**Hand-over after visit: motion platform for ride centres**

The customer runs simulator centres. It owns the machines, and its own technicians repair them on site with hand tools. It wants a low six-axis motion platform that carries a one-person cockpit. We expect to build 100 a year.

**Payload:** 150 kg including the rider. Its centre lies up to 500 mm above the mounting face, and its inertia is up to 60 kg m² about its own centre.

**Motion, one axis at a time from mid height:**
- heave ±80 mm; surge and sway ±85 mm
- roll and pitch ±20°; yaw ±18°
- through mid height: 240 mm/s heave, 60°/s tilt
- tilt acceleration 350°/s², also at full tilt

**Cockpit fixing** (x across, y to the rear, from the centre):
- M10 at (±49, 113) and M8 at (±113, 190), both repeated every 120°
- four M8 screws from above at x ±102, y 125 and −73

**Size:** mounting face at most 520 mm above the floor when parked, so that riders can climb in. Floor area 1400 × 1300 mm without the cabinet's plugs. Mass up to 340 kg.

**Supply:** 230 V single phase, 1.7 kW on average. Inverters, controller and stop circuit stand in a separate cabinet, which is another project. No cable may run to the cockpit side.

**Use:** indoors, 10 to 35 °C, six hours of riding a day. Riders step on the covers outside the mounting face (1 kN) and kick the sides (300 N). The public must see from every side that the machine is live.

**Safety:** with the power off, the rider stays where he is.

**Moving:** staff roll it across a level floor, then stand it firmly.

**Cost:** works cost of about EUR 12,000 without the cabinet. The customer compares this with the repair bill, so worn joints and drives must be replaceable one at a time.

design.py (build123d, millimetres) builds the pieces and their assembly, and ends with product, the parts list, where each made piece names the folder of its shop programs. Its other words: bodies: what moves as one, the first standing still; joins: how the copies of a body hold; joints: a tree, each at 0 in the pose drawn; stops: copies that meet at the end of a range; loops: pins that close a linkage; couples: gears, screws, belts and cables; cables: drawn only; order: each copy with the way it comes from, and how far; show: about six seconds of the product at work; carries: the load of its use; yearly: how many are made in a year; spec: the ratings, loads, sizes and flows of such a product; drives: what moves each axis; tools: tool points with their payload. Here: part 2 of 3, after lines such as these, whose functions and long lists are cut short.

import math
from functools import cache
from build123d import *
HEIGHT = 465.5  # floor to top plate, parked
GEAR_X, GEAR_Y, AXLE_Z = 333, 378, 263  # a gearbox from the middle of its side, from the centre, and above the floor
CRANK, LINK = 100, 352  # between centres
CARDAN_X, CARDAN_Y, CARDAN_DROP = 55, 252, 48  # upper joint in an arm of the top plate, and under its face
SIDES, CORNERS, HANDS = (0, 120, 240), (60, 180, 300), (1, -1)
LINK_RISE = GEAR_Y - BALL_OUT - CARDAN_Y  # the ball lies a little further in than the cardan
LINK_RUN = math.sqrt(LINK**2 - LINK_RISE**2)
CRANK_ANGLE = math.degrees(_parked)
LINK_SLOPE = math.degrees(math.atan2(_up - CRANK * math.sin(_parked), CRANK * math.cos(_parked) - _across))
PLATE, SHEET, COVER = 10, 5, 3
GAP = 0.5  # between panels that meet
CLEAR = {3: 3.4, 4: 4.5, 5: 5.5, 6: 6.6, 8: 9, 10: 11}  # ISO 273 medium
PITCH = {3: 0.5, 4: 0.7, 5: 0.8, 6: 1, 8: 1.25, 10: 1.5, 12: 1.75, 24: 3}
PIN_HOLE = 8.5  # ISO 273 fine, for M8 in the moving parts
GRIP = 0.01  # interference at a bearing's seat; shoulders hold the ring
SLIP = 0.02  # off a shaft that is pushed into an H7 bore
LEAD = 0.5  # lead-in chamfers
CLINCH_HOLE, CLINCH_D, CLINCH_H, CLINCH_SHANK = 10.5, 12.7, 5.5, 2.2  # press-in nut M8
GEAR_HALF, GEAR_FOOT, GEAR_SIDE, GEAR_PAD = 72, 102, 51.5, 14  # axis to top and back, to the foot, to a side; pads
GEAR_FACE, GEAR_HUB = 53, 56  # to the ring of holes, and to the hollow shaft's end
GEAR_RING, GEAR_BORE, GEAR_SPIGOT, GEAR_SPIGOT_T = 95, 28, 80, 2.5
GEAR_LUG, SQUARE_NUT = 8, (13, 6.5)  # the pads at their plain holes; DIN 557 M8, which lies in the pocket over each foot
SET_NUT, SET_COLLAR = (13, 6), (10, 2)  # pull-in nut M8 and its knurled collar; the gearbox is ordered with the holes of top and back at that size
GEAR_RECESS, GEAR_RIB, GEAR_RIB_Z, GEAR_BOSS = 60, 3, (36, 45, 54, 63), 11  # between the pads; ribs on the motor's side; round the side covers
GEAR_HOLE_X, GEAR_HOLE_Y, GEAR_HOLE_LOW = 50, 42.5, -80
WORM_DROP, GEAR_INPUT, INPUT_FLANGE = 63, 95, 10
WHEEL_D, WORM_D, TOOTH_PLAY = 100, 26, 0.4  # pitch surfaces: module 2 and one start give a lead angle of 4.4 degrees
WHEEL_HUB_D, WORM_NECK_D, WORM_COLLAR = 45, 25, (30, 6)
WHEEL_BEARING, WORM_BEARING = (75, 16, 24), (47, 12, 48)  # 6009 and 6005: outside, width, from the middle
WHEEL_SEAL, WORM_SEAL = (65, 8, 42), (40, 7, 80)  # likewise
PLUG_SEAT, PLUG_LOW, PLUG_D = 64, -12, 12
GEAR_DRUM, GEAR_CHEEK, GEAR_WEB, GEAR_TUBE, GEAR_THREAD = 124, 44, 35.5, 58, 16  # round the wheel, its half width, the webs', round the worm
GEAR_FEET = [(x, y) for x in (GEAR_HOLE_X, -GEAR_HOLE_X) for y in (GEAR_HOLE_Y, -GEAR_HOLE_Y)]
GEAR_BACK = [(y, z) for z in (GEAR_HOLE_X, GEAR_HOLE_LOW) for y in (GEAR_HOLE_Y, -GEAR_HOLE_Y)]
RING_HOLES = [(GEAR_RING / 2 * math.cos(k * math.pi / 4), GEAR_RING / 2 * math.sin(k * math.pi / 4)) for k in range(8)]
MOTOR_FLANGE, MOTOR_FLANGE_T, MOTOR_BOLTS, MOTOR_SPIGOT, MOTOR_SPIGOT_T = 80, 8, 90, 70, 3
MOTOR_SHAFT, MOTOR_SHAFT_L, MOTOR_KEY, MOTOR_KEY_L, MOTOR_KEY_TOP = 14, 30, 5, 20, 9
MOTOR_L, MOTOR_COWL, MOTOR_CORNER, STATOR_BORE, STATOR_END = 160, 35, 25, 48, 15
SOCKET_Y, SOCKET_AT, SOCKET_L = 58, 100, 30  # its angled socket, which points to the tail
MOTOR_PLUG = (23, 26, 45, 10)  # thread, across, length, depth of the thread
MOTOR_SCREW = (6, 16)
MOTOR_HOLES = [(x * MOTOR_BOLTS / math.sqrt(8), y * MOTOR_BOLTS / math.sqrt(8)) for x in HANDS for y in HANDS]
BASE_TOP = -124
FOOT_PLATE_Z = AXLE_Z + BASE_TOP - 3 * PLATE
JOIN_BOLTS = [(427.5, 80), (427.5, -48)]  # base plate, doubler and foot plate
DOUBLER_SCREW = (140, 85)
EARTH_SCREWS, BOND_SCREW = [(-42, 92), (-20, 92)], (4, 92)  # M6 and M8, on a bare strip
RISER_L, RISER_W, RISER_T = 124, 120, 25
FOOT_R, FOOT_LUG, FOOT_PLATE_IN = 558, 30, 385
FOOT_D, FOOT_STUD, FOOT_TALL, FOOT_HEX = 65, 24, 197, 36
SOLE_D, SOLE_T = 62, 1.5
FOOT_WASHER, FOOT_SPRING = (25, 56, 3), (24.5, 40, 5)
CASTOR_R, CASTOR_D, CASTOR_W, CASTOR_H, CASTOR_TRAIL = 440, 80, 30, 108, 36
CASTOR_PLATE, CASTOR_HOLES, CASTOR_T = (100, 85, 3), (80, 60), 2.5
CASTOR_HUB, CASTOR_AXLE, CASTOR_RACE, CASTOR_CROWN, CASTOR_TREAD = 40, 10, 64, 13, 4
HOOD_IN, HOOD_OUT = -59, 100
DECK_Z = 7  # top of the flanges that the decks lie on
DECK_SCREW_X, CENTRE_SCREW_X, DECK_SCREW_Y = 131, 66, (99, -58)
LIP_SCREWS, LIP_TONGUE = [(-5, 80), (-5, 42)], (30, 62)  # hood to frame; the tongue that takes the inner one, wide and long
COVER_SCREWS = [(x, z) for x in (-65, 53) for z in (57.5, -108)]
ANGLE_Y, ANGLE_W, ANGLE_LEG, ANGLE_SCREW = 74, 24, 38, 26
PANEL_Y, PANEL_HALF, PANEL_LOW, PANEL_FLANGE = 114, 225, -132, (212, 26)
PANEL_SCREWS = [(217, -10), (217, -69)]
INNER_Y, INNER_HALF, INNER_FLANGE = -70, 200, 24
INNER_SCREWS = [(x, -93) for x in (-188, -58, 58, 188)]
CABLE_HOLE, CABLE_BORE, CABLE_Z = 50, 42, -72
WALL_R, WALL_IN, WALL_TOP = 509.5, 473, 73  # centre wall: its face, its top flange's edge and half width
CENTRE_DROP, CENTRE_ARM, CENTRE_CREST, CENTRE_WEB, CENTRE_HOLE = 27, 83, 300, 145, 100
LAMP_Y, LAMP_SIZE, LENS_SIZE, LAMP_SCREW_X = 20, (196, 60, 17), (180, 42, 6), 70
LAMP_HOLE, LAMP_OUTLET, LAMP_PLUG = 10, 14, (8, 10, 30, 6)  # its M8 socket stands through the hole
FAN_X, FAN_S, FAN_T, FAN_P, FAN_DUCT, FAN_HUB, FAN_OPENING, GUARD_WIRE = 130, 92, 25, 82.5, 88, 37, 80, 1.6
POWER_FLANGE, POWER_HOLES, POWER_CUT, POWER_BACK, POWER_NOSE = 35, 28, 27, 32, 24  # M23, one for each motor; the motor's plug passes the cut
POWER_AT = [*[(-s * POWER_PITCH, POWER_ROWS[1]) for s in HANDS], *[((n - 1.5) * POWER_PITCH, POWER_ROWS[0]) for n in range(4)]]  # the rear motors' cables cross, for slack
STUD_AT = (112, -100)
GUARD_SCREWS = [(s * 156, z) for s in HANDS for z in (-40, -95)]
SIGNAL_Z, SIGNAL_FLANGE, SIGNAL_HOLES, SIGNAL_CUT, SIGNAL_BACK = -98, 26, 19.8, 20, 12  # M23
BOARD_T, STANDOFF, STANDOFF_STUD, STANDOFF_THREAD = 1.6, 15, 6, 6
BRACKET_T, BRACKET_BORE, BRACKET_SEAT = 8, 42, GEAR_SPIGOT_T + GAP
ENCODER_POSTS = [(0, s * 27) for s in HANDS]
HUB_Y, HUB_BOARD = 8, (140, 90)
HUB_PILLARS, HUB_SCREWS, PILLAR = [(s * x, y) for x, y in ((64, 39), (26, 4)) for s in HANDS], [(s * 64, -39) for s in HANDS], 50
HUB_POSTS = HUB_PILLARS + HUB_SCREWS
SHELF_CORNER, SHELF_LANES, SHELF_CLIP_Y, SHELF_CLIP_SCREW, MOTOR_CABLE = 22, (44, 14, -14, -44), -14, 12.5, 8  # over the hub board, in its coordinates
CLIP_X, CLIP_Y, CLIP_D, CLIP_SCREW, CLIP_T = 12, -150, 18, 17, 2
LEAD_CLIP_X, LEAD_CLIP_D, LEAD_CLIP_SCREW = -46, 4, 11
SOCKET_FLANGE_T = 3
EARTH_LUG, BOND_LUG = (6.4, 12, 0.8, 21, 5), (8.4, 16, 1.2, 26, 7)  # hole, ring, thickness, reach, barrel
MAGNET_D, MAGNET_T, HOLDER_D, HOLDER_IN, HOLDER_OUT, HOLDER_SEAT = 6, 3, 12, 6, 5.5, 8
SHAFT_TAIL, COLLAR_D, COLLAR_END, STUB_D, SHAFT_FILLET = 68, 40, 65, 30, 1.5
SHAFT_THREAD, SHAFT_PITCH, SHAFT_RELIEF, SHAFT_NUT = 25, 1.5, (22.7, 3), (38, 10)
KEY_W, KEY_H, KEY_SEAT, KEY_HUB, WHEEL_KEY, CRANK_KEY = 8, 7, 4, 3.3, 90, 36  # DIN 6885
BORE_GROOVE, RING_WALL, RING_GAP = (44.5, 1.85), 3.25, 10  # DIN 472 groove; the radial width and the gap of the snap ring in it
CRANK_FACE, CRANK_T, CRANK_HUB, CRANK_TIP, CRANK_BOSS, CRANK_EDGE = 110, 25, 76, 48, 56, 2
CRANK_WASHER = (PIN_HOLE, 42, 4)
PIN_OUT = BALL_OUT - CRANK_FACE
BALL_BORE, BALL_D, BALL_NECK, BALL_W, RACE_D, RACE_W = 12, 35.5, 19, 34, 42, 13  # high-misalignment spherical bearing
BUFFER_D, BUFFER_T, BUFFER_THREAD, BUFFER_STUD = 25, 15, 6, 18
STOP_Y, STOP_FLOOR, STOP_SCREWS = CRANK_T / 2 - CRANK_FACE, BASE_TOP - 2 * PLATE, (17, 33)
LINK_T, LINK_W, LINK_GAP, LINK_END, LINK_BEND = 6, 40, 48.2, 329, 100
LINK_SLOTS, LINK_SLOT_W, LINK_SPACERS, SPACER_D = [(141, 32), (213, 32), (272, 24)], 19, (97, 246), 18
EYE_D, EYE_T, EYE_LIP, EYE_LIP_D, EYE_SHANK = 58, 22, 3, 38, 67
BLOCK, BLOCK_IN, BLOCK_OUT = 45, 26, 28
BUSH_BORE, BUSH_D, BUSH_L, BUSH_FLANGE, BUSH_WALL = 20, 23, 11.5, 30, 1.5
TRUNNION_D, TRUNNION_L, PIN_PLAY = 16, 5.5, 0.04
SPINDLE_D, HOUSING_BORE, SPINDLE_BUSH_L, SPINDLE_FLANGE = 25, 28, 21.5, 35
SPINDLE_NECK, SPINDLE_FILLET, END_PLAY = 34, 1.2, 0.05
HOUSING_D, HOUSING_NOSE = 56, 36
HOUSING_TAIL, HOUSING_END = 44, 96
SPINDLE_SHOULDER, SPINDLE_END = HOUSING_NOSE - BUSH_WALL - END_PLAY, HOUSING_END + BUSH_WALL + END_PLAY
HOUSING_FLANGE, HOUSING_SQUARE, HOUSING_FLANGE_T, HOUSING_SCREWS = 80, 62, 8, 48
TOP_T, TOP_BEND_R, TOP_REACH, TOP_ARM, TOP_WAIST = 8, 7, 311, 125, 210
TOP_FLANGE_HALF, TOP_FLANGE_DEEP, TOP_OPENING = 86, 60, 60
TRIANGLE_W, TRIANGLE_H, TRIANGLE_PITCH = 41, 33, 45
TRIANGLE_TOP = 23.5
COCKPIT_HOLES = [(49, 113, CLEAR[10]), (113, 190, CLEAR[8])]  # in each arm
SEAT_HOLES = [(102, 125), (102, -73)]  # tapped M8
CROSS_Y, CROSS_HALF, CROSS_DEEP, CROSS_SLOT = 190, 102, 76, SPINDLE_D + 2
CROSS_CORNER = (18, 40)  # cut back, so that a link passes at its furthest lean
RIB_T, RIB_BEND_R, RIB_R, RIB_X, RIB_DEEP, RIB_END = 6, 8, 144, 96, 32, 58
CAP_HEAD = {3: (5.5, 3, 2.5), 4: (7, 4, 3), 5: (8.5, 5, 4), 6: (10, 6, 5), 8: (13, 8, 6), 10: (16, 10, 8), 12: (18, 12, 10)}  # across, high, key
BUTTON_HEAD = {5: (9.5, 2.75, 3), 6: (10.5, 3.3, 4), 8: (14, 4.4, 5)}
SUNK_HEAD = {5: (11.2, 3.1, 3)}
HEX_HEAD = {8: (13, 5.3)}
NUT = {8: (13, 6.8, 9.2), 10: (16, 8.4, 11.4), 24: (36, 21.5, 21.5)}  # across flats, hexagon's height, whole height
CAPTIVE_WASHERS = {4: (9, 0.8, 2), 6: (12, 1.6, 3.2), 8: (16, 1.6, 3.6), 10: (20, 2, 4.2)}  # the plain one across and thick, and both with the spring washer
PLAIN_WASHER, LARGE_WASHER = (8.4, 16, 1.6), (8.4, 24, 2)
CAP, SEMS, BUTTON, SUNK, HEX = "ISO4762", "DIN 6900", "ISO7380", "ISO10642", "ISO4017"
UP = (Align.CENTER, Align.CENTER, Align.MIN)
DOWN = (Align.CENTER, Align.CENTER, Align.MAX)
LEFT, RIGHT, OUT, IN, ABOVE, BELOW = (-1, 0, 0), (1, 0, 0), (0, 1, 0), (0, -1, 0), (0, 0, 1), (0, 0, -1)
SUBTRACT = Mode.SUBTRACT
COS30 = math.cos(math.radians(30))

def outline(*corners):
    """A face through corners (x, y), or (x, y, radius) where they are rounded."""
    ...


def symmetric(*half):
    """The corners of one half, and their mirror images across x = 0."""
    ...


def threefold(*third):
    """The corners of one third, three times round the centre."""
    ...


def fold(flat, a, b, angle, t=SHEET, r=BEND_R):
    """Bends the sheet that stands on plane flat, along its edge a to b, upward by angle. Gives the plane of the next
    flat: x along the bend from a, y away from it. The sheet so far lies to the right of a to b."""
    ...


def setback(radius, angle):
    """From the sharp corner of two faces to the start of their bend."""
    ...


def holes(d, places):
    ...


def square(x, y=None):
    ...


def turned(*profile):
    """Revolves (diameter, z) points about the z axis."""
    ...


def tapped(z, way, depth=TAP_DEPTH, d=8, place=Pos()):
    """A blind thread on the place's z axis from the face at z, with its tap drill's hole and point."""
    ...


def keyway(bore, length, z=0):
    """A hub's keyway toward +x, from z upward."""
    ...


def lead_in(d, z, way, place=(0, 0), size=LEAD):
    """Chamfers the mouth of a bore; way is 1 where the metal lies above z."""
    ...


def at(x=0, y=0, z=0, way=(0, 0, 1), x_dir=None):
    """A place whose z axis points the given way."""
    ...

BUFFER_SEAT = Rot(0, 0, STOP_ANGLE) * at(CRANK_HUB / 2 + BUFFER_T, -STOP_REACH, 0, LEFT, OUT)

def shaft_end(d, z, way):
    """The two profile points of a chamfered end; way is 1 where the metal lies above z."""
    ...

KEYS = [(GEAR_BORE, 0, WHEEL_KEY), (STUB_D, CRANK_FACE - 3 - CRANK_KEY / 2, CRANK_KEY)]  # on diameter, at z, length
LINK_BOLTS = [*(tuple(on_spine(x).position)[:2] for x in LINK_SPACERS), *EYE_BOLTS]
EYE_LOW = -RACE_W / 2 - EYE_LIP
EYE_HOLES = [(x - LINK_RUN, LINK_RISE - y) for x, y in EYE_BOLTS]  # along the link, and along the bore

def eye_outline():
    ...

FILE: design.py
def make_link_eye():
    """Holds the spherical bearing between a lip and a snap ring in a DIN 472 groove"""
    with BuildPart() as eye:
        with BuildSketch(Plane.XY.offset(EYE_LOW)):
            add(eye_outline())
            holes(EYE_LIP_D, [(0, 0)])
        extrude(amount=EYE_T)
        with Locations((0, 0, -RACE_W / 2)):
            Cylinder((RACE_D - GRIP) / 2, EYE_T, align=UP, mode=SUBTRACT)
        lead_in(RACE_D, EYE_LOW + EYE_T, -1)
        with Locations((0, 0, RACE_W / 2)):
            Cylinder(BORE_GROOVE[0] / 2, BORE_GROOVE[1], align=UP, mode=SUBTRACT)
        with BuildSketch(Plane.XZ):
            with Locations(*EYE_HOLES):
                Circle(PIN_HOLE / 2)
        extrude(amount=LINK_GAP, both=True, mode=SUBTRACT)
    return eye.part


CROSS_PIN_END = LINK_GAP / 2 + TRUNNION_L
CROSS_PIN_HALF = [*shaft_end(BUSH_BORE - PIN_PLAY, LINK_GAP / 2, -1), (TRUNNION_D - SLIP, LINK_GAP / 2), *shaft_end(TRUNNION_D - SLIP, CROSS_PIN_END, -1)]


def make_cross_pin():
    """Runs in the cardan's bushes; the link plates are clamped against its shoulders"""
    with BuildPart() as pin:
        turned((0, -CROSS_PIN_END), *[(d, -z) for d, z in reversed(CROSS_PIN_HALF)], *CROSS_PIN_HALF, (0, CROSS_PIN_END))
        for way in HANDS:
            tapped(-way * CROSS_PIN_END, way)
    return pin.part


SPINDLE = [(BLOCK - 4, BLOCK_IN), (SPINDLE_NECK, BLOCK_IN, SPINDLE_FILLET), (SPINDLE_NECK, SPINDLE_SHOULDER),
           (SPINDLE_D - PIN_PLAY, SPINDLE_SHOULDER, SPINDLE_FILLET), *shaft_end(SPINDLE_D - PIN_PLAY, SPINDLE_END, -1)]


def make_cardan_cross():
    """A square block on a hardened and ground spindle, which points along z; the cross pin lies along y."""
    with BuildPart() as cross:
        with Locations((0, 0, -BLOCK_OUT)):
            Box(BLOCK, BLOCK, BLOCK_OUT + BLOCK_IN, align=UP)
        turned((0, 0), (SPINDLE[0][0], 0), *SPINDLE, (0, SPINDLE_END))
        Cylinder(BUSH_D / 2, BLOCK, rotation=(90, 0, 0), mode=SUBTRACT)
        chamfer(cross.edges().filter_by(GeomType.CIRCLE).filter_by(lambda e: abs(e.radius - BUSH_D / 2) < 0.01), 2 * LEAD)
        Cylinder(8 / 2, BLOCK_OUT, align=DOWN, mode=SUBTRACT)  # grease way, closed by a screw
        tapped(SPINDLE_END, -1)
    return cross.part


HOUSING_SEAT = CARDAN_Y - CROSS_Y
HOUSING_FRONT = [(HOUSING_D - 2, HOUSING_NOSE), (HOUSING_D - 0.1, HOUSING_NOSE + 1), (HOUSING_D - 0.1, HOUSING_SEAT), (HOUSING_FLANGE, HOUSING_SEAT)]
HOUSING_BACK = [(HOUSING_FLANGE, HOUSING_SEAT + HOUSING_FLANGE_T), (HOUSING_TAIL, HOUSING_SEAT + HOUSING_FLANGE_T), *shaft_end(HOUSING_TAIL, HOUSING_END, -1)]
BACK_MOUTH, FRONT_MOUTH = ([(HOUSING_BORE + 4 * LEAD, z), (HOUSING_BORE, z + way * 2 * LEAD)] for z, way in ((HOUSING_END, -1), (HOUSING_NOSE, 1)))


def make_bearing_housing():
    """A flanged bush is pressed into its bore (28 H7) from each end; it slides on to the spindle by hand. Zero is the cardan's centre."""
    with BuildPart() as housing:
        turned(*HOUSING_FRONT, *HOUSING_BACK, *BACK_MOUTH, *FRONT_MOUTH[::-1])
        Box(HOUSING_SQUARE, HOUSING_SQUARE, HOUSING_END, align=UP, mode=Mode.INTERSECT)
        with Locations(*square(HOUSING_SCREWS)):
            Cylinder(CLEAR[6] / 2, HOUSING_END, align=UP, mode=SUBTRACT)
    return housing.part


# ================================================================ top frame
def make_top_plate():
    knee = TOP_REACH - TOP_T - TOP_BEND_R
    half, drop = TOP_FLANGE_HALF, TOP_FLANGE_DEEP - TOP_T - TOP_BEND_R
    waist = 2 * (TOP_WAIST - COS30 * TOP_ARM)
    ear = [(half, knee), (half, knee - TOP_T), (half + TOP_T, knee - TOP_T), (half + TOP_T, 305, 3), (104, 305, 6), (TOP_ARM, 286, 10), (TOP_ARM, waist, 40)]
    brow = TRIANGLE_TOP - TOP_T - TOP_BEND_R
    with BuildPart() as plate:
        with BuildSketch():
            add(outline(*threefold(*[(-c[0], *c[1:]) for c in reversed(ear)], *ear)))
            add(outline(*threefold((2 * COS30 * TOP_OPENING, TOP_OPENING, 14))), mode=SUBTRACT)
            for x, y, d in COCKPIT_HOLES:
                holes(d, threefold((x, y), (-x, y)))
            holes(8, symmetric(*SEAT_HOLES))
        extrude(amount=TOP_T)
        for side in SIDES:
            flange = fold(Plane.XY.rotated((0, 0, side)), (-half, knee), (half, knee), -90, TOP_T, TOP_BEND_R)
            with BuildSketch(flange.shift_origin(flange.from_local_coords((half, 0)))):
                add(outline(*symmetric((half, 0), (half, drop - 14, 5), (half - 15, drop, 5))))
                for x, base, tip in ((-TRIANGLE_PITCH, brow, brow + TRIANGLE_H), (0, brow + TRIANGLE_H - 3, brow - 2.5), (TRIANGLE_PITCH, brow, brow + TRIANGLE_H)):
                    add(outline((x - TRIANGLE_W / 2, base, 3), (x + TRIANGLE_W / 2, base, 3), (x, tip, 3)), mode=SUBTRACT)
            extrude(amount=TOP_T)
    return plate.part


CROSS_BORES = [(s * CARDAN_X, TOP_T - CARDAN_DROP) for s in HANDS]


def make_cross_plate(bore=HOUSING_D):
    """Carries two bearing housings. Each spindle is laid in through a slot."""
    with BuildPart() as plate:
        with BuildSketch():
            add(outline(*symmetric((CROSS_HALF, 0), (CROSS_HALF, CROSS_CORNER[1] - CROSS_DEEP, 5), (CROSS_HALF - CROSS_CORNER[0], -CROSS_DEEP, 5))))
            with Locations(*CROSS_BORES):
                Circle(bore / 2, mode=SUBTRACT)
                Rectangle(CROSS_SLOT, CROSS_DEEP, align=(Align.CENTER, Align.MAX), mode=SUBTRACT)
                holes(6, square(HOUSING_SCREWS))
            with Locations(*symmetric((CARDAN_X, -CROSS_DEEP))):
                Trapezoid(CROSS_SLOT + 8, 4, 45, align=(Align.CENTER, Align.MIN), mode=SUBTRACT)  # the slot's lead-in
        extrude(amount=TOP_T)
        for place in CROSS_BORES:
            lead_in(bore, TOP_T, -1, place)
    return plate.part


def make_rib():
    """Runs under the top plate from one cross plate to the next."""
    corner = 2 * (RIB_R - COS30 * RIB_X)
    half = COS30 * corner - RIB_X / 2 - setback(RIB_BEND_R, 30)
    leg = CROSS_Y - corner - setback(RIB_BEND_R, 30)
    with BuildPart() as rib:
        with BuildSketch(Plane.XZ):
            Rectangle(half, RIB_DEEP, align=(Align.MIN, Align.MAX))
            with Locations((24, -17)):
                RectangleRounded(30, 11, 4, mode=SUBTRACT)
        extrude(amount=RIB_T)
        wing = fold(Plane.XZ, (half, 0), (half, -RIB_DEEP), -30, RIB_T, RIB_BEND_R)
        with BuildSketch(wing):
            add(outline((0, 0), (RIB_DEEP, 0), (RIB_DEEP, 23, 5), (RIB_END, 49, 5), (RIB_END, leg), (0, leg)))
            with Locations((18, 15)):
                SlotOverall(12, 8, mode=SUBTRACT)
            add(outline((9, 28, 3), (22, 28, 3), (39, 45, 3), (39, 57, 3), (9, 57, 3)), mode=SUBTRACT)
        extrude(amount=RIB_T)
        mirror(about=Plane.YZ)
    return rib.part


# ================================================================ bought parts, modelled simply
def hexagon(across, height, z=0, mode=Mode.ADD):
    with BuildSketch(Plane.XY.offset(z)) as section:
        RegularPolygon(across / 2, 6, major_radius=False)
    extrude(section.sketch, height, mode=mode)


def chamfered_hexagon(across, height, z=0):
    corners, land = across / COS30, 0.05 * across
    with BuildPart() as head:
        turned((0, z), (across - 0.2, z), (corners + 0.2, z + land), (corners + 0.2, z + height - land), (across - 0.2, z + height), (0, z + height))
        hexagon(across, height, z, Mode.INTERSECT)
    add(head.part)


@cache
def make_screw(standard, d, length):
    with BuildPart() as screw:
        rim, plain, seat = CAPTIVE_WASHERS[d] if standard == SEMS else (0, 0, 0)
        shank = [(0, seat - length), (d - PITCH[d], seat - length), (d, seat - length + PITCH[d] / 2)]
        if standard == HEX:
            turned(*shank, (d, 0), (0, 0))
            chamfered_hexagon(*HEX_HEAD[d])
            return screw.part
        across, high, key = {BUTTON: BUTTON_HEAD, SUNK: SUNK_HEAD}.get(standard, CAP_HEAD)[d]
        top = 0 if standard == SUNK else seat + high
        if standard == SUNK:
            head = [(d, -high), (across, 0)]
        elif standard == BUTTON:
            head = [(d, 0), (across, 0), (across, 0.15 * high), (0.8 * across, 0.75 * high, 0.3 * across), (1.2 * key, top)]
        else:
            washer = [(rim, 0), (rim, plain), (across + 1.5, plain), (across + 1.5, seat)] if seat else []
            head = [(d, 0), *washer, (across, seat), (across, top - d / 10), (across - d / 5, top)]
        turned(*shank, *head, (0, top))
        hexagon(key, -0.6 * high, top, SUBTRACT)
    return screw.part


def make_nut(d, locking=True):
    across, flats, high = NUT[d]
    with BuildPart() as nut:
        chamfered_hexagon(across, flats)
        if locking and high > flats:
            turned((0, flats), (across - 1, flats), (across - 1, high - 1), (across - 3, high), (0, high))
        Hole(d / 2)
    return nut.part


def make_square_nut():
    across, high = SQUARE_NUT
    with BuildPart() as nut:
        turned((8, 0), (1.5 * across, 0), (1.5 * across, high - 2), (across - 0.2, high), (8, high))
        Box(across, across, high, align=UP, mode=Mode.INTERSECT)
    return nut.part


def make_set_nut():
    """A screw draws its knurled collar into the pad's hole, on the bench. It stays there when the hood comes off."""
    collar, long = SET_COLLAR
    with BuildPart() as nut:
        with Locations(Rot(0, 0, 90)):
            chamfered_hexagon(*SET_NUT)
        turned((0, -long), *shaft_end(collar, -long, 1), (collar, 0), (0, 0))
        Hole(8 / 2)
    return nut.part


def make_shaft_nut():
    """Four slots for a hook spanner, and a nylon ring in its crown."""
    d, high = SHAFT_NUT
    with BuildPart() as nut:
        turned((SHAFT_THREAD, 0), (d, 0), (d, high - 3), (d - 4, high - 3), (d - 5, high), (SHAFT_THREAD, high))
        with PolarLocations(d / 2, 4):
            Box(4, 5, high, align=UP, mode=SUBTRACT)
    return nut.part


def make_buffer():
    with BuildPart() as buffer:
        turned((0, -BUFFER_STUD), *shaft_end(BUFFER_THREAD, -BUFFER_STUD, 1), (BUFFER_THREAD, 0), (BUFFER_D, 0), (BUFFER_D, BUFFER_T, 2), (0, BUFFER_T))
    return buffer.part


def make_plug(bore, d, length, depth):
    """A keyed round cable plug: its coupling nut begins at z = 0, the cable leaves at the top."""
    with BuildPart() as plug:
        turned((0, depth), (bore, depth), (bore, 0), (d, 0), (d, 1.5 * depth), (0.9 * d, 1.5 * depth), (0.9 * d, 0.75 * length), (0.55 * d, length), (0, length))
    return plug.part


def make_clinch_nut():
    with BuildPart() as nut:
        turned((8, -CLINCH_SHANK), (CLINCH_HOLE, -CLINCH_SHANK), (CLINCH_HOLE, 0), (CLINCH_D, 0), *shaft_end(CLINCH_D, CLINCH_H, -1), (8, CLINCH_H))
    return nut.part


def make_washer(bore, d, t):
    with BuildPart() as washer:
        turned((bore, 0), (d, 0), (d, t), (bore, t))
    return washer.part


def make_key(length):
    with BuildPart() as key:
        with BuildSketch():
            SlotOverall(length, KEY_W)
        extrude(amount=KEY_H)
    return key.part


def make_bore_circlip():
    """Of even section, without lugs. Closed to the bore, it passes the ball by 1.1; seated, it covers 2 of the race."""
    outer = BORE_GROOVE[0] / 2
    with BuildPart() as ring:
        with BuildSketch():
            Circle(outer)
            holes(2 * (outer - RING_WALL), [(0, 0)])
            Rectangle(RING_GAP, outer, align=(Align.CENTER, Align.MAX), mode=SUBTRACT)
            holes(RING_WALL, [(RING_GAP / 2, -outer)])  # a blade lifts its end here
        extrude(amount=BORE_GROOVE[1] - 0.15)
    return ring.part


def make_sealed_ring(bore, d, width, lip):
    """A sealed ball bearing or a shaft seal: an inner and an outer rim, with a sunk face between them."""
    with BuildPart() as ring:
        face = [(bore, 0), (bore + lip, 0), (bore + lip, LEAD), (d - lip, LEAD), (d - lip, 0), (d, 0)]
        turned(*face, *[(c, width - z) for c, z in reversed(face)])
    return ring.part


def make_bush(bore, d, length, flange):
    with BuildPart() as bush:
        turned((bore, BUSH_WALL, BUSH_WALL), (flange, BUSH_WALL), (flange, 0), (d, 0), (d, BUSH_WALL - length), (bore, BUSH_WALL - length))
    return bush.part


def make_ball():
    """Sphere and necks are ground as one piece: the race's liner stays on the sphere up to 36 degrees."""
    with BuildPart() as ball:
        Sphere(BALL_D / 2)
        Cylinder(BALL_NECK / 2, BALL_W)
        Hole((BALL_BORE + SLIP) / 2)
        for way in HANDS:
            lead_in(BALL_BORE, -way * BALL_W / 2, way)
    return ball.part


def make_ball_race():
    with BuildPart() as race:
        Cylinder(RACE_D / 2, RACE_W)
        Sphere(BALL_D / 2 + 0.03, mode=SUBTRACT)
    return race.part


def make_gearbox_housing():
    """The wheel's axis is y, the worm lies along x, and the motor's flange faces -x."""
    inside, sole, pocket = GEAR_HALF - GEAR_PAD, GEAR_PAD - GEAR_FOOT, 2 * (GEAR_HALF - GEAR_LUG - GEAR_HOLE_X)
    back, floor = GEAR_HALF - GEAR_LUG, GEAR_LUG - GEAR_FOOT
    worm = Plane((0, 0, -WORM_DROP), z_dir=(-1, 0, 0))
    with BuildPart() as housing:
        with BuildSketch(Plane.XZ):  # mounting pads
            add(outline((-GEAR_HALF, GEAR_HALF, 6), (GEAR_HALF, GEAR_HALF, 6), (GEAR_HALF, -GEAR_FOOT, 6), (-RISER_L / 2, -GEAR_FOOT), (-RISER_L / 2, sole),
                        (inside, sole), (inside, inside), (-inside, inside), (-inside, 30), (-GEAR_HALF, 30)))
            with Locations(*[(s * GEAR_HOLE_X, z) for s in HANDS for z in (GEAR_HOLE_X, GEAR_HOLE_LOW)]):
                RectangleRounded(pocket, pocket, 0.5, mode=SUBTRACT)  # for the nuts
        extrude(amount=GEAR_SIDE, both=True)
        with BuildSketch(Plane.XZ):  # the web keeps the nuts from turning
            add(outline((-back, back), (back, back), (back, floor), (-inside, floor), (-inside, 20), (-back, 30)))
        extrude(amount=GEAR_WEB, both=True)
        with BuildSketch(Plane.XZ):  # drum and ribs
            Circle(GEAR_DRUM / 2)
            with GridLocations(24, 0, 3, 1), Locations((0, -GEAR_FOOT / 2)):
                Rectangle(4, GEAR_FOOT - GEAR_PAD)
        extrude(amount=GEAR_CHEEK, both=True)
        with BuildSketch(Plane.XZ):  # scalloped side covers
            Circle(GEAR_DRUM / 2 - 5)
            with PolarLocations(GEAR_DRUM / 2 - 8, 8, 22.5):
                Circle(7)
        extrude(amount=GEAR_CHEEK + 5, both=True)
        with BuildSketch(Plane.XZ):  # their round bosses
            with PolarLocations(GEAR_DRUM / 2 - 4, 8, 22.5):
                Circle(GEAR_BOSS / 2)
        extrude(amount=GEAR_SIDE - GAP, both=True)
        with BuildSketch(Plane.XZ):
            Circle(GEAR_RING / 2 - 4)
            with Locations(*RING_HOLES):
                Circle(7.5)
        extrude(amount=GEAR_FACE, both=True)
        with Locations(Plane.XZ):
            Cylinder(GEAR_SPIGOT / 2, 2 * (GEAR_FACE + GEAR_SPIGOT_T))
        with Locations(worm):
            with Locations((0, 0, -GEAR_HALF)):
                Cylinder(GEAR_TUBE / 2, GEAR_HALF + GEAR_INPUT, align=UP)
            with Locations((0, 0, GEAR_INPUT)):
                Box(MOTOR_FLANGE, MOTOR_FLANGE, INPUT_FLANGE, align=DOWN)
                Cylinder(MOTOR_SPIGOT / 2 + SLIP, MOTOR_SPIGOT_T + GAP, align=DOWN, mode=SUBTRACT)
                Cylinder(WORM_SEAL[0] / 2, GEAR_INPUT + GEAR_HALF - 8, align=DOWN, mode=SUBTRACT)
            with Locations(*[(0, 0, s * (WORM_BEARING[2] + WORM_BEARING[1] / 2)) for s in HANDS]):
                Cylinder(WORM_BEARING[0] / 2, WORM_BEARING[1], mode=SUBTRACT)
        with Locations(Plane.XZ):  # oil chamber, bearing and seal seats
            Cylinder(WHEEL_D / 2 + 6, 2 * WHEEL_BEARING[2] - 4, mode=SUBTRACT)
            Cylinder(WHEEL_BEARING[0] / 2, 2 * (WHEEL_BEARING[1] + WHEEL_BEARING[2]), mode=SUBTRACT)
            Cylinder(WHEEL_SEAL[0] / 2, 2 * GEAR_HUB, mode=SUBTRACT)
        with BuildSketch(Plane.YZ.offset(PLUG_SEAT)):  # recess round the oil plug
            RectangleRounded(GEAR_RECESS, GEAR_RECESS + 4, 8)
        extrude(amount=GEAR_PAD, mode=SUBTRACT)
        with Locations((0, 0, PLUG_SEAT)):  # the top is sunk between its pads
            Box(GEAR_RECESS, 2 * GEAR_FACE, GEAR_PAD, align=UP, mode=SUBTRACT)
        with BuildSketch(Plane.YZ.offset(-back)):  # and so is the motor's side, with ribs across
            with Locations((0, GEAR_HOLE_X)):
                Rectangle(GEAR_RECESS, GEAR_RECESS)
            with Locations(*[(0, z) for z in GEAR_RIB_Z]):
                Rectangle(GEAR_RECESS, GEAR_RIB, mode=SUBTRACT)
        extrude(amount=-GEAR_PAD, mode=SUBTRACT)
        with Locations(*PLUGS):
            Cylinder(PLUG_D / 2, GEAR_PAD, align=DOWN, mode=SUBTRACT)
        for d, places in ((PIN_HOLE, PAD_HOLES), (SET_COLLAR[0], NUT_HOLES)):
            with Locations(*places):
                Cylinder(d / 2, GEAR_LUG, align=DOWN, mode=SUBTRACT)
        for place, d, depth in GEAR_THREADS:
            with Locations(place):
                Cylinder(d / 2, depth, align=DOWN, mode=SUBTRACT)
    return housing.part


PLUGS = [at(0, 0, PLUG_SEAT), at(PLUG_SEAT, 0, PLUG_LOW, RIGHT)]
PAD_HOLES = [*[at(x, y, -GEAR_FOOT, BELOW) for x, y in GEAR_FEET], *[at(-GEAR_HALF, y, z, LEFT) for y, z in GEAR_BACK if z > 0]]
NUT_HOLES = [*[at(x, y, GEAR_HALF) for x, y in GEAR_FEET], *[at(GEAR_HALF, y, z, RIGHT) for y, z in GEAR_BACK]]
GEAR_THREADS = [*[(at(x, s * GEAR_FACE, z, (0, s, 0)), 8, GEAR_THREAD) for s in HANDS for x, z in RING_HOLES],
                *[(at(-GEAR_INPUT, y, z - WORM_DROP, LEFT), MOTOR_SCREW[0], INPUT_FLANGE) for y, z in MOTOR_HOLES]]  # place, thread, depth


def make_oil_plug():
    with BuildPart() as plug:
        turned((0, -8), (PLUG_D, -8), (PLUG_D, 0), (20, 0), (20, 6), (18, 7), (0, 7))
        hexagon(8, -5, 7, SUBTRACT)
    return plug.part


def make_worm_wheel():
    seat = WHEEL_BEARING[2] - 0.1
    half = [(WHEEL_D - TOOTH_PLAY, 15), (WHEEL_D - 24, 15), (WHEEL_D - 28, 9), (WHEEL_HUB_D + 7, 9), (WHEEL_HUB_D + 7, seat), (WHEEL_HUB_D, seat),
            (WHEEL_HUB_D, GEAR_FACE - 2), (COLLAR_D, GEAR_FACE - 2), (COLLAR_D, GEAR_HUB), (GEAR_BORE, GEAR_HUB)]
    with BuildPart() as wheel:
        turned(*half, *[(d, -z) for d, z in reversed(half)])
        for way in HANDS:
            lead_in(GEAR_BORE, -way * GEAR_HUB, way, size=SHAFT_FILLET)
        keyway(GEAR_BORE, 2 * GEAR_HUB, -GEAR_HUB)
    return wheel.part


def make_worm():
    """In the motor's coordinates: the motor's shaft and key slide into its hollow end."""
    seat, end = WORM_BEARING[2] - 0.1, GEAR_INPUT + WORM_BEARING[2] + WORM_BEARING[1]
    start, (collar, width) = MOTOR_SPIGOT_T + 2, WORM_COLLAR
    half = [(WORM_D - TOOTH_PLAY, seat - width), (collar, seat - width), (collar, seat), (WORM_NECK_D, seat)]
    with BuildPart() as worm:
        turned((MOTOR_SHAFT, start), (WORM_NECK_D, start), *[(d, GEAR_INPUT - z) for d, z in reversed(half)], *[(d, GEAR_INPUT + z) for d, z in half],
               (WORM_NECK_D, end), (0, end), (0, MOTOR_SHAFT_L + 3), (MOTOR_SHAFT, MOTOR_SHAFT_L + 3))
        Box(MOTOR_KEY, MOTOR_KEY_TOP + 0.3, MOTOR_SHAFT_L, align=(Align.CENTER, Align.MIN, Align.MIN), mode=SUBTRACT)
    return worm.part


def motor_section():
    """A square with its corners cut back for the flange's screws."""
    half, flat = MOTOR_FLANGE / 2, MOTOR_FLANGE / 2 - MOTOR_CORNER
    return outline(*symmetric((flat, -half, 4), (half, -flat, 4), (half, flat, 4), (flat, half, 4)))


MOTOR_SOCKET = at(0, SOCKET_Y, -SOCKET_AT - SOCKET_L, BELOW)

def make_motor_housing():
    """The flange lies on z = 0, the shaft points to +z, the socket stands on +y."""
    length = MOTOR_L - MOTOR_COWL
    with BuildPart() as housing:
        with BuildSketch():
            add(motor_section())
        extrude(amount=-length)
        with BuildSketch():
            RectangleRounded(MOTOR_FLANGE, MOTOR_FLANGE, 4)
            holes(CLEAR[6], MOTOR_HOLES)
        extrude(amount=-MOTOR_FLANGE_T)
        Cylinder(MOTOR_SPIGOT / 2, MOTOR_SPIGOT_T, align=UP)
        Hole(MOTOR_SHAFT / 2 + 0.05)
        with Locations((0, 0, -STATOR_END)):
            Cylinder(STATOR_BORE / 2, length - 2 * STATOR_END, align=DOWN, mode=SUBTRACT)
        with BuildSketch(Plane.XZ.offset(-MOTOR_FLANGE / 2)):
            with Locations((0, -SOCKET_AT)):
                RectangleRounded(MOTOR_PLUG[1], MOTOR_PLUG[1], 4)
        extrude(amount=MOTOR_FLANGE / 2 - SOCKET_Y - MOTOR_PLUG[1] / 2)
        with Locations(MOTOR_SOCKET):
            Cylinder(MOTOR_PLUG[0] / 2, SOCKET_L, align=DOWN)
    return housing.part


def make_motor_cowl():
    """Covers the motor's own encoder."""
    with BuildPart() as cowl:
        with BuildSketch(Plane.XY.offset(-MOTOR_L)):
            add(motor_section())
        extrude(amount=MOTOR_COWL)
        fillet(cowl.faces().sort_by(Axis.Z)[0].edges(), 3)
        with Locations((0, 0, COVER - MOTOR_L)):
            Cylinder(MOTOR_SPIGOT / 2, MOTOR_COWL, align=UP, mode=SUBTRACT)
    return cowl.part


def make_motor_rotor():
    front, back, disc, core = -STATOR_END - 2, MOTOR_COWL - MOTOR_L + STATOR_END + 2, MOTOR_COWL / 2 - MOTOR_L, STATOR_BORE - 0.6
    with BuildPart() as rotor:
        turned((0, MOTOR_SHAFT_L), *shaft_end(MOTOR_SHAFT, MOTOR_SHAFT_L, -1)[::-1], (MOTOR_SHAFT, front), (core, front), (core, back), (MOTOR_SHAFT, back),
               (MOTOR_SHAFT, disc + 2), (32, disc + 2), (32, disc), (0, disc))
        with Locations((0, 0, MOTOR_SHAFT_L / 2)):
            Box(MOTOR_KEY, MOTOR_KEY_TOP, MOTOR_KEY_L, align=(Align.CENTER, Align.MIN, Align.CENTER))
    return rotor.part


def make_fan_frame():
    with BuildPart() as frame:
        with BuildSketch():
            RectangleRounded(FAN_S, FAN_S, 4)
            holes(FAN_DUCT, [(0, 0)])
            holes(4.3, square(FAN_P))
        extrude(amount=FAN_T)
        with BuildSketch():
            Circle(FAN_HUB / 2)
            Rectangle(FAN_DUCT + 1, 4)
            Rectangle(4, FAN_DUCT + 1)
        extrude(amount=3)
    return frame.part


def make_fan_rotor():
    with BuildPart() as rotor:
        with Locations((0, 0, FAN_T / 2 + 1.5)):
            with PolarLocations(FAN_DUCT / 4 + 6, 7):
                Box(FAN_DUCT / 2 - 18, 22, 1.5, rotation=(45, 0, 0))
            Cylinder(FAN_HUB / 2, FAN_T - 3.8)
    return rotor.part


def make_fan_guard():
    with BuildPart() as guard:
        with BuildSketch():
            for radius in range(43, 10, -8):
                Circle(radius + GUARD_WIRE / 2)
                Circle(radius - GUARD_WIRE / 2, mode=SUBTRACT)
            for angle in (45, -45):
                Rectangle(FAN_P * math.sqrt(2), 2 * GUARD_WIRE, rotation=angle)
            with Locations(*square(FAN_P)):
                Circle(4.2)
            holes(CLEAR[4], square(FAN_P))
        extrude(amount=GUARD_WIRE)
    return guard.part


def make_levelling_foot():
    with BuildPart() as foot:
        turned((0, SOLE_T), *shaft_end(FOOT_D, SOLE_T, 1), *shaft_end(FOOT_D, 12, -1), (FOOT_D - 10, 12), (FOOT_D - 10, 14), *shaft_end(FOOT_D, 14, 1), (FOOT_D, 25), (FOOT_D - 4, 27),
               (FOOT_STUD, 27), (FOOT_STUD, FOOT_TALL, 9), (0, FOOT_TALL))
        chamfered_hexagon(FOOT_HEX, 16, 29)
    return foot.part


def make_foot_sole():
    """Rubber grips with 0.6 or more, where full yaw asks 0.23"""
    with BuildPart() as sole:
        Cylinder(SOLE_D / 2, SOLE_T, align=UP)
    return sole.part


CASTOR_AXIS = at(0, CASTOR_TRAIL, CASTOR_D / 2 - CASTOR_H, RIGHT)


def make_castor_plate():
    length, width, t = CASTOR_PLATE
    with BuildPart() as plate:
        with BuildSketch():
            RectangleRounded(length, width, 7)
            holes(CLEAR[8], square(*CASTOR_HOLES))
        extrude(amount=-t)
        crown = CASTOR_CROWN + CASTOR_T + 0.2
        turned((0, -t), (46, -t), (58, -7.5), (12, -7.5), (12, -crown), (18, -crown), (12, -crown - 3), (0, -crown - 3))
    return plate.part


def make_castor_fork():
    axle = CASTOR_D / 2 - CASTOR_H
    with BuildPart() as fork:
        with BuildSketch(Plane.YZ):
            add(outline((-CASTOR_RACE / 2, -CASTOR_CROWN), (CASTOR_RACE / 2, -CASTOR_CROWN), (CASTOR_TRAIL + 16, axle - 14, 12), (CASTOR_TRAIL - 10, axle - 14, 12),
                        (-CASTOR_RACE / 2, -CASTOR_CROWN - 12)))
        extrude(amount=CASTOR_HUB / 2 + CASTOR_T, both=True)
        with Locations((0, 0, -CASTOR_CROWN - CASTOR_T)):
            Box(CASTOR_HUB, 2 * CASTOR_D, CASTOR_H, align=DOWN, mode=SUBTRACT)
        turned((0, -CASTOR_CROWN), (CASTOR_RACE, -CASTOR_CROWN), (58, -7.7), (0, -7.7))
        Cylinder(6.1, 2 * (CASTOR_CROWN + CASTOR_T), mode=SUBTRACT)
        with Locations(CASTOR_AXIS):
            Cylinder(CASTOR_AXLE / 2, CASTOR_HUB + 16)
        for s in HANDS:
            with BuildSketch(Plane((s * (CASTOR_HUB / 2 + CASTOR_T), CASTOR_TRAIL, axle), z_dir=(s, 0, 0))):
                RegularPolygon(8, 6, major_radius=False)
            extrude(amount=6.5)
    return fork.part


def make_castor_wheel():
    rim = CASTOR_D - 2 * CASTOR_TREAD
    half = [(rim + 3, 5), (rim, 6), (rim, CASTOR_W / 2), (rim - 7, CASTOR_W / 2), (rim - 9, 6), (24, 6), (22, CASTOR_HUB / 2 - 0.2), (CASTOR_AXLE + 0.1, CASTOR_HUB / 2 - 0.2)]
    with BuildPart() as wheel:
        turned(*half, *[(d, -z) for d, z in reversed(half)])
        with PolarLocations(rim / 4 + 4, 6):
            Box(rim / 2 - 16, 3, CASTOR_W - 6)
    return wheel.part


def make_castor_tread():
    rim = CASTOR_D - 2 * CASTOR_TREAD
    with BuildPart() as tread:
        turned((rim, CASTOR_W / 2), (CASTOR_D, CASTOR_W / 2, 3), (CASTOR_D, -CASTOR_W / 2, 3), (rim, -CASTOR_W / 2), (rim, -6), (rim + 3, -5), (rim + 3, 5), (rim, 6))
    return tread.part


def make_lamp_base():
    length, width, high = LAMP_SIZE
    with BuildPart() as base:
        with BuildSketch():
            RectangleRounded(length, width, 12)
        extrude(amount=high)
        fillet(base.faces().sort_by(Axis.Z)[-1].edges(), 8)
        Cylinder(LAMP_PLUG[0] / 2, LAMP_OUTLET, align=DOWN)
        with Locations(*symmetric((LAMP_SCREW_X, 0))):
            Cylinder(5 / 2, 10, align=UP, mode=SUBTRACT)
    return base.part


def make_lamp_lens():
    length, width, high = LENS_SIZE
    with BuildPart() as lens:
        with BuildSketch():
            RectangleRounded(length, width, 6)
        extrude(amount=high)
        chamfer(lens.faces().sort_by(Axis.Z)[-1].edges(), 2)
        with Locations((0, 0, high)), GridLocations(10.5, 12.5, 16, 3):
            Box(8.5, 8, 1.5, align=UP)  # three ribs, with a prism for each diode
    return lens.part


def make_power_socket():
    """Flange socket M23 on the end of a motor's cable. Its back shell grips the sheath, and takes the screen all round."""
    nose, shell, *_ = MOTOR_PLUG
    with BuildPart() as socket:
        with BuildSketch():
            RectangleRounded(POWER_FLANGE, POWER_FLANGE, 3)
            holes(CLEAR[3], square(POWER_HOLES))
        extrude(amount=SOCKET_FLANGE_T)
        turned((0, -POWER_BACK), (14, -POWER_BACK), (shell - 3, 8 - POWER_BACK), (shell - 3, -12), (shell, -10), (shell, 0), (nose, 0),
               *shaft_end(nose, POWER_NOSE, -1), (nose - 3, POWER_NOSE), (nose - 3, 10), (0, 10))
        with Locations((0, 0, 10)):
            with PolarLocations(6.5, 4, 0, 240):  # three phases and earth
                Cylinder(1, 9, align=UP)
            with Locations((3, -4)):  # the pair's screened chamber
                Cylinder(3, 10, align=UP)
    return socket.part


def make_signal_socket():
    with BuildPart() as socket:
        with BuildSketch():
            RectangleRounded(SIGNAL_FLANGE, SIGNAL_FLANGE, 3)
            holes(3.2, square(SIGNAL_HOLES))
        extrude(amount=SOCKET_FLANGE_T)
        turned((0, -SIGNAL_BACK), (SIGNAL_CUT - 0.4, -SIGNAL_BACK), (SIGNAL_CUT - 0.4, 0), (22, 0), (22, 21), (18, 21), (18, 10), (0, 10))
    return socket.part


def make_grommet():
    with BuildPart() as grommet:
        lip = [(CABLE_HOLE, 0), (CABLE_HOLE + 6, 0), (CABLE_HOLE + 5, -1.5), (CABLE_BORE, -1.5, 1)]
        turned(*lip, *[(d, SHEET - z, *r) for d, z, *r in reversed(lip)])
    return grommet.part


def make_cable_clip(d, screw):
    """A cushioned P-clip: its tab lies on z = 0, the cables run along y."""
    with BuildPart() as clip:
        with BuildSketch(Plane.XZ):
            with Locations((0, d / 2 + CLIP_T)):
                Circle(d / 2 + CLIP_T)
                Circle(d / 2, mode=SUBTRACT)
            Rectangle(screw + 6, CLIP_T, align=(Align.MIN, Align.MIN))
        extrude(amount=6, both=True)
        with Locations((screw, 0)):
            Hole(CLEAR[5] / 2)
    return clip.part


def make_ring_terminal(hole, ring, t, reach, barrel):
    with BuildPart() as terminal:
        with BuildSketch():
            Circle(ring / 2)
            Rectangle(reach, barrel - 1, align=(Align.MAX, Align.CENTER))
            holes(hole, [(0, 0)])
        extrude(amount=t)
        with Locations(at(-reach, 0, barrel / 2 + 0.1, RIGHT)):
            Cylinder(barrel / 2, reach / 2, align=UP)
    return terminal.part


def make_standoff(high=STANDOFF):
    with BuildPart() as standoff:
        hexagon(5.5, high)
        Cylinder(3 / 2, STANDOFF_STUD, align=DOWN)
        with Locations((0, 0, high)):
            Cylinder(3 / 2, STANDOFF_THREAD, align=DOWN, mode=SUBTRACT)
    return standoff.part


def make_magnet():
    with BuildPart() as magnet:
        Cylinder(MAGNET_D / 2, MAGNET_T, align=UP)
    return magnet.part


# ================================================================ where the pieces lie
LEGS = [(side, s) for side in SIDES for s in HANDS]
ARMS = [Rot(0, 0, side) for side in SIDES]
NOOKS = [Rot(0, 0, corner) for corner in CORNERS]
MODULES = [arm * Pos(0, GEAR_Y, AXLE_Z) for arm in ARMS]
HOUSINGS = [module * Pos(s * GEAR_X, 0, 0) for module in MODULES for s in HANDS]
CARDANS = [arm * at(s * CARDAN_X, CARDAN_Y, HEIGHT - CARDAN_DROP, IN, RIGHT) for arm in ARMS for s in HANDS]
FLIP = Rot(0, 180, 0)


def each(frames, *spots):
    return [frame * spot for frame in frames for spot in spots]


def handed(frames, spots):
    """As each, where the spots depend on the leg's hand s."""
    return [frame * spot for frame, (_, s) in zip(frames, LEGS) for spot in spots(s)]


def grid(points, z, way=ABOVE):
    return [at(x, y, z, way) for x, y in points]


def deck_nuts(y):
    return grid(symmetric((DECK_SCREW_X, y), (CENTRE_SCREW_X, y)), DECK_Z - SHEET, BELOW)


def pad_nuts(points, z, way):
    """Their x axis points out of the pocket."""
    return [at(x, y, z, way, (0, y, 0)) for x, y in points]


def back_nuts(points):
    return handed(HOUSINGS, lambda s: [at(s * (GEAR_HALF - GEAR_LUG), y, z, (-s, 0, 0), (0, y, 0)) for y, z in points])


FRAME_BOLT = (GEAR_HOLE_Y, GEAR_HOLE_LOW)
WALL_BOLTS = [hole for hole in GEAR_BACK if hole != FRAME_BOLT]
GEARBOXES = handed(HOUSINGS, lambda s: [Rot(0, 0, 90 - 90 * s)])
MOTORS = handed(HOUSINGS, lambda s: [at(-s * GEAR_INPUT, 0, -WORM_DROP, (s, 0, 0), (0, 0, -s))])
AXLES = handed(HOUSINGS, lambda s: [Rot(0, -CRANK_ANGLE if s > 0 else CRANK_ANGLE - 180, 0) * Rot(90, 0, 0)])
PINS = each(AXLES, Pos(CRANK, 0, CRANK_FACE))
LINKS = handed(CARDANS, lambda s: [Rot(-90, 0, 0) * Rot(0, LINK_SLOPE if s > 0 else 180 - LINK_SLOPE, 0)])
CROSSES = each(LINKS, at(0, 0, 0, IN, RIGHT))
EYES = each(LINKS, at(LINK_RUN, LINK_RISE, 0, IN, RIGHT))
STOPS = handed(HOUSINGS, lambda s: [at(0, STOP_Y, 0, (0, -s, 0), (s, 0, 0))])
MOTOR_PLUGS = each(MOTORS, MOTOR_SOCKET * Pos(0, 0, -MOTOR_PLUG[3]))
BRACKETS = handed(HOUSINGS, lambda s: [at(0, GEAR_FACE, 0, OUT, (s, 0, 0))])
LEAD_CLIPS = each(BRACKETS, Pos(LEAD_CLIP_X, 0, BRACKET_T) * Rot(0, 0, 90))
ENCODERS = handed(HOUSINGS, lambda s: [at(0, GEAR_FACE + BRACKET_T + STANDOFF + BOARD_T, 0, IN, (s, 0, 0))])
FANS = each(MODULES, *[at(s * FAN_X, INNER_Y - SHEET, -WORM_DROP, IN, RIGHT) for s in HANDS])
FEET = each(NOOKS, Pos(0, FOOT_R, 0))
CASTORS = each(NOOKS, Pos(0, CASTOR_R, FOOT_PLATE_Z))
LAMPS = each(MODULES, Pos(0, LAMP_Y, DECK_Z + SHEET))
LAMP_PLUGS = each(LAMPS, at(0, 0, LAMP_PLUG[3] - LAMP_OUTLET, BELOW))
CENTRE_Z, TOP_Z = AXLE_Z + DECK_Z - CENTRE_DROP, HEIGHT - TOP_T
HUB = MODULES[0] * Pos(0, HUB_Y, BASE_TOP + STANDOFF) * Rot(0, 0, 180)
CLIPS = [MODULES[k] * Pos(s * CLIP_X, CLIP_Y, BASE_TOP) * Rot(0, 0, 90 - 90 * s) for k, s in ((0, -1), (0, 1), (1, 1), (2, -1))]
SHELF = HUB * Pos(0, 0, BOARD_T + PILLAR)
SHELF_CLIPS = [SHELF * Pos(lane, SHELF_CLIP_Y, COVER) * Rot(0, 0, 180 * (lane < 0)) for lane in SHELF_LANES]
*POWERS, SIGNAL, STUD = [MODULES[0] * at(x, PANEL_Y + SHEET, z, OUT, RIGHT) for x, z in (*POWER_AT, (0, SIGNAL_Z), STUD_AT)]
EARTHS = [MODULES[k] * Pos(*EARTH_SCREWS[n], BASE_TOP) * Rot(0, 0, 90) for k, n in ((0, 0), (0, 1), (1, 1), (2, 1))]
BONDS = [STUD * at(0, 0, -SHEET, BELOW, LEFT), MODULES[0] * Pos(*BOND_SCREW, BASE_TOP) * Rot(0, 0, 180)]
WALL_X, LINK_FACE, FOOT_TOP = GEAR_HALF + SHEET, LINK_GAP / 2 + LINK_T, FOOT_PLATE_Z + PLATE

PLACES = {
    "Foot plate": each(FEET, Pos(0, 0, FOOT_PLATE_Z)),
    "Levelling foot": FEET,
    "Foot sole": FEET,
    "Foot washer": each(FEET, Pos(0, 0, FOOT_TOP)),
    "Foot lock washer": each(FEET, Pos(0, 0, FOOT_TOP + FOOT_WASHER[2])),
    "Foot nut": each(FEET, Pos(0, 0, FOOT_TOP + FOOT_WASHER[2] + FOOT_SPRING[2])),
    "Castor plate": CASTORS,
    "Castor fork": CASTORS,
    "Castor wheel": each(CASTORS, CASTOR_AXIS),
    "Castor tread": each(CASTORS, CASTOR_AXIS),
    "Castor bolt": each(CASTORS, *grid(square(*CASTOR_HOLES), -CASTOR_PLATE[2], BELOW)),
    "Castor nut": each(CASTORS, *grid(square(*CASTOR_HOLES), PLATE)),
    "Stop block": STOPS,
    "Stop screw": each(STOPS, *[at(x, STOP_FLOOR - PLATE, 0, IN) for x in STOP_SCREWS]),
    "Buffer": each(STOPS, BUFFER_SEAT),
    "Base plate": each(MODULES, Pos(0, 0, BASE_TOP - PLATE)),
    "Doubler": handed(HOUSINGS, lambda s: [Pos(0, 0, BASE_TOP - 2 * PLATE) if s > 0 else Pos(0, 0, BASE_TOP - PLATE) * FLIP]),
    "Doubler screw": each(MODULES, *grid(symmetric(DOUBLER_SCREW), BASE_TOP - 2 * PLATE, BELOW)),
    "Join bolt": each(MODULES, *grid(symmetric(*JOIN_BOLTS), BASE_TOP)),
    "Join nut": each(MODULES, *grid(symmetric(*JOIN_BOLTS), BASE_TOP - 3 * PLATE, BELOW)),
    "Riser": each(HOUSINGS, Pos(0, 0, BASE_TOP)),
    "Gearbox screw": each(HOUSINGS, *grid(GEAR_FEET, BASE_TOP - 2 * PLATE, BELOW)),
    "Gearbox nut": each(HOUSINGS, *pad_nuts(GEAR_FEET, GEAR_LUG - GEAR_FOOT, ABOVE)),
    "Gearbox housing": GEARBOXES,
    "Oil plug": each(GEARBOXES, *PLUGS),
    "Worm wheel": AXLES,
    "Wheel bearing": each(GEARBOXES, *[at(0, s * WHEEL_BEARING[2], 0, (0, s, 0)) for s in HANDS]),
    "Wheel seal": each(GEARBOXES, *[at(0, s * WHEEL_SEAL[2], 0, (0, s, 0)) for s in HANDS]),
    "Worm": MOTORS,
    "Worm bearing": each(GEARBOXES, *[at(s * WORM_BEARING[2], 0, -WORM_DROP, (s, 0, 0)) for s in HANDS]),
    "Worm seal": each(GEARBOXES, at(-WORM_SEAL[2], 0, -WORM_DROP, (-1, 0, 0))),
    "Motor housing": MOTORS,
    "Motor cowl": MOTORS,
    "Motor rotor": MOTORS,
    "Motor bolt": each(MOTORS, *grid(MOTOR_HOLES, -MOTOR_FLANGE_T, BELOW)),
    "Motor plug": MOTOR_PLUGS,
    "Output shaft": AXLES,
    "Wheel key": each(AXLES, at(GEAR_BORE / 2 - KEY_SEAT, 0, KEYS[0][1], RIGHT, ABOVE)),
    "Crank key": each(AXLES, at(STUB_D / 2 - KEY_SEAT, 0, KEYS[1][1], RIGHT, ABOVE)),
    "Shaft nut": each(AXLES, at(0, 0, -GEAR_HUB, BELOW)),
    "Magnet holder": each(AXLES, Pos(0, 0, -SHAFT_TAIL)),
    "Magnet": each(AXLES, Pos(0, 0, -SHAFT_TAIL - HOLDER_OUT)),
    "Encoder bracket": BRACKETS,
    "Bracket screw": each(BRACKETS, *grid([RING_HOLES[2], RING_HOLES[6]], BRACKET_T)),
    "Encoder standoff": each(BRACKETS, *grid(ENCODER_POSTS, BRACKET_T)),
    "Encoder board": ENCODERS,
    "Encoder screw": each(ENCODERS, *grid(ENCODER_POSTS, 0, BELOW)),
    "Lead clip": LEAD_CLIPS,
    "Lead clip screw": each(LEAD_CLIPS, Pos(LEAD_CLIP_SCREW, 0, CLIP_T)),
    "Crank": each(AXLES, Pos(0, 0, CRANK_FACE)),
    "Crank washer": each(AXLES, Pos(0, 0, CRANK_FACE)),
    "Crank screw": each(AXLES, Pos(0, 0, CRANK_FACE + CRANK_WASHER[2])),
    "Crank pin": PINS,
    "Ball": each(PINS, Pos(0, 0, PIN_OUT)),
    "Cap screw": each(PINS, Pos(0, 0, PIN_OUT + BALL_W / 2)),
    "Ball race": EYES,
    "Link eye": EYES,
    "Eye circlip": each(EYES, Pos(0, 0, RACE_W / 2)),
    "Link plate": each(LINKS, Pos(0, 0, -LINK_FACE), Pos(0, 0, LINK_GAP / 2)),
    "Link spacer": each(LINKS, *grid(LINK_BOLTS[: len(LINK_SPACERS)], -LINK_GAP / 2)),
    "Link bolt": handed(LINKS, lambda s: grid(LINK_BOLTS, s * LINK_FACE, (0, 0, s))),
    "Link nut": handed(LINKS, lambda s: grid(LINK_BOLTS, -s * LINK_FACE, (0, 0, -s))),
    "Cross pin": LINKS,
    "Cross pin washer": each(LINKS, *[at(0, 0, s * LINK_FACE, (0, 0, s)) for s in HANDS]),
    "Cross pin screw": each(LINKS, *[at(0, 0, s * (LINK_FACE + LARGE_WASHER[2]), (0, 0, s)) for s in HANDS]),
    "Cardan cross": CROSSES,
    "Cardan bush": each(LINKS, *[at(0, 0, s * BLOCK / 2, (0, 0, s)) for s in HANDS]),
    "Grease screw": each(CROSSES, at(0, 0, -BLOCK_OUT, BELOW)),
    "Spindle washer": each(CROSSES, Pos(0, 0, SPINDLE_END)),
    "Spindle screw": each(CROSSES, Pos(0, 0, SPINDLE_END + CRANK_WASHER[2])),
    "Spindle bush": each(CARDANS, at(0, 0, HOUSING_NOSE, BELOW), Pos(0, 0, HOUSING_END)),
    "Bearing housing": CARDANS,
    "Housing screw": each(CARDANS, *grid(square(HOUSING_SCREWS), HOUSING_SEAT + HOUSING_FLANGE_T)),
    "Top plate": [Pos(0, 0, TOP_Z)],
    "Cross plate": each(ARMS, at(0, CROSS_Y + TOP_T, TOP_Z, IN, RIGHT)),
    "Rib": each(NOOKS, Pos(0, RIB_R, TOP_Z)),
    "Wall angle": handed(HOUSINGS, lambda s: [Pos(s * GEAR_HALF, ANGLE_Y, BASE_TOP) * Rot(0, 0, 90 - 90 * s)]),
    "Angle screw": handed(HOUSINGS, lambda s: [Pos(s * (GEAR_HALF - ANGLE_SCREW), ANGLE_Y, BASE_TOP + SHEET)]),
    "Inner wall": each(MODULES, Pos(0, INNER_Y, 0)),
    "Inner wall nut": each(MODULES, *deck_nuts(DECK_SCREW_Y[1])),
    "Inner wall screw": each(MODULES, *grid(INNER_SCREWS, BASE_TOP + SHEET)),
    "Grommet": each(MODULES, at(0, INNER_Y, CABLE_Z, IN)),
    "Fan frame": FANS,
    "Fan rotor": FANS,
    "Fan guard": each(FANS, Pos(0, 0, FAN_T)),
    "Fan screw": each(FANS, *grid(square(FAN_P), FAN_T + GUARD_WIRE)),
    "Centre wall": each(NOOKS, Pos(0, WALL_R, AXLE_Z)),
    "Wing screw": handed(HOUSINGS, lambda s: [at(s * GEAR_RING / 2, -GEAR_FACE - SHEET, 0, IN)]),
    "Frame right": HOUSINGS[::2],
    "Frame left": HOUSINGS[1::2],
    "Frame screw": handed(HOUSINGS, lambda s: [at(s * WALL_X, *FRAME_BOLT, (s, 0, 0))]),
    "Frame nut": back_nuts([FRAME_BOLT]),
    "Tie screw": handed(HOUSINGS, lambda s: [at(s * WALL_X, ANGLE_Y, BASE_TOP + ANGLE_SCREW, (s, 0, 0))]),
    "Rear panel": each(MODULES[:1], Pos(0, PANEL_Y, 0)),
    "Side panel": each(MODULES[1:], Pos(0, PANEL_Y, 0)),
    "Panel nut": each(MODULES, *deck_nuts(DECK_SCREW_Y[0])),
    "Panel screw": each(MODULES, *[at(x, PANEL_Y + SHEET, z, OUT) for x, z in symmetric(*PANEL_SCREWS)]),
    "Power socket": POWERS,
    "Power socket screw": each(POWERS, *grid(square(POWER_HOLES), SOCKET_FLANGE_T)),
    "Signal socket": [SIGNAL],
    "Signal socket screw": each([SIGNAL], *grid(square(SIGNAL_HOLES), SOCKET_FLANGE_T)),
    "Earth terminal": EARTHS,
    "Earth screw": each(EARTHS, Pos(0, 0, EARTH_LUG[2])),
    "Bonding lug": BONDS,
    "Earth stud": each(BONDS[:1], Pos(0, 0, BOND_LUG[2])),
    "Bonding screw": each(BONDS[1:], Pos(0, 0, BOND_LUG[2])),
    "Stud nut": each([STUD], Pos(), Pos(0, 0, NUT[8][1] + 2 * PLAIN_WASHER[2])),  # the cabinet's lug goes between the washers
    "Stud washer": each([STUD], Pos(0, 0, NUT[8][1]), Pos(0, 0, NUT[8][1] + PLAIN_WASHER[2])),
    "Hood right": HOUSINGS[::2],
    "Hood left": HOUSINGS[1::2],
    "Hood screw": each(HOUSINGS, *grid(GEAR_FEET, WALL_X)),
    "Hood nut": each(HOUSINGS, *pad_nuts(GEAR_FEET, GEAR_HALF - GEAR_LUG, BELOW)),
    "Wall screw": handed(HOUSINGS, lambda s: [at(s * WALL_X, y, z, (s, 0, 0)) for y, z in WALL_BOLTS]),
    "Wall nut": back_nuts(WALL_BOLTS),
    "Lip screw": handed(HOUSINGS, lambda s: [Pos(s * x, y, WALL_X) for x, y in LIP_SCREWS]),
    "Deck screw": each(MODULES, *grid(symmetric(*[(DECK_SCREW_X, y) for y in DECK_SCREW_Y]), DECK_Z + SHEET)),
    "Encoder cover": handed(HOUSINGS, lambda s: [at(0, HOOD_OUT + SHEET + COVER * (s > 0), 0, (0, -s, 0), (s, 0, 0))]),
    "Cover screw": handed(HOUSINGS, lambda s: [at(s * x, HOOD_OUT + SHEET + COVER, z, OUT) for x, z in COVER_SCREWS]),
    "Centre plate": [Pos(0, 0, CENTRE_Z)],
    "Lamp tread": LAMPS,
    "Centre plate screw": each(MODULES, *grid(symmetric(*[(CENTRE_SCREW_X, y) for y in DECK_SCREW_Y]), DECK_Z + 2 * SHEET)),  # through the tread too
    "Plug guard": each(MODULES[:1], Pos(0, PANEL_Y + SHEET, 0)),
    "Guard screw": each(MODULES[:1], *[at(x, PANEL_Y + 2 * SHEET, z, OUT) for x, z in GUARD_SCREWS]),
    "Lamp base": LAMPS,
    "Lamp lens": each(LAMPS, Pos(0, 0, LAMP_SIZE[2])),
    "Lamp screw": each(LAMPS, *grid(symmetric((LAMP_SCREW_X, 0)), -SHEET, BELOW)),
    "Lamp plug": LAMP_PLUGS,
    "Hub standoff": each([HUB], *grid(HUB_POSTS, -STANDOFF)),
    "Hub board": [HUB],
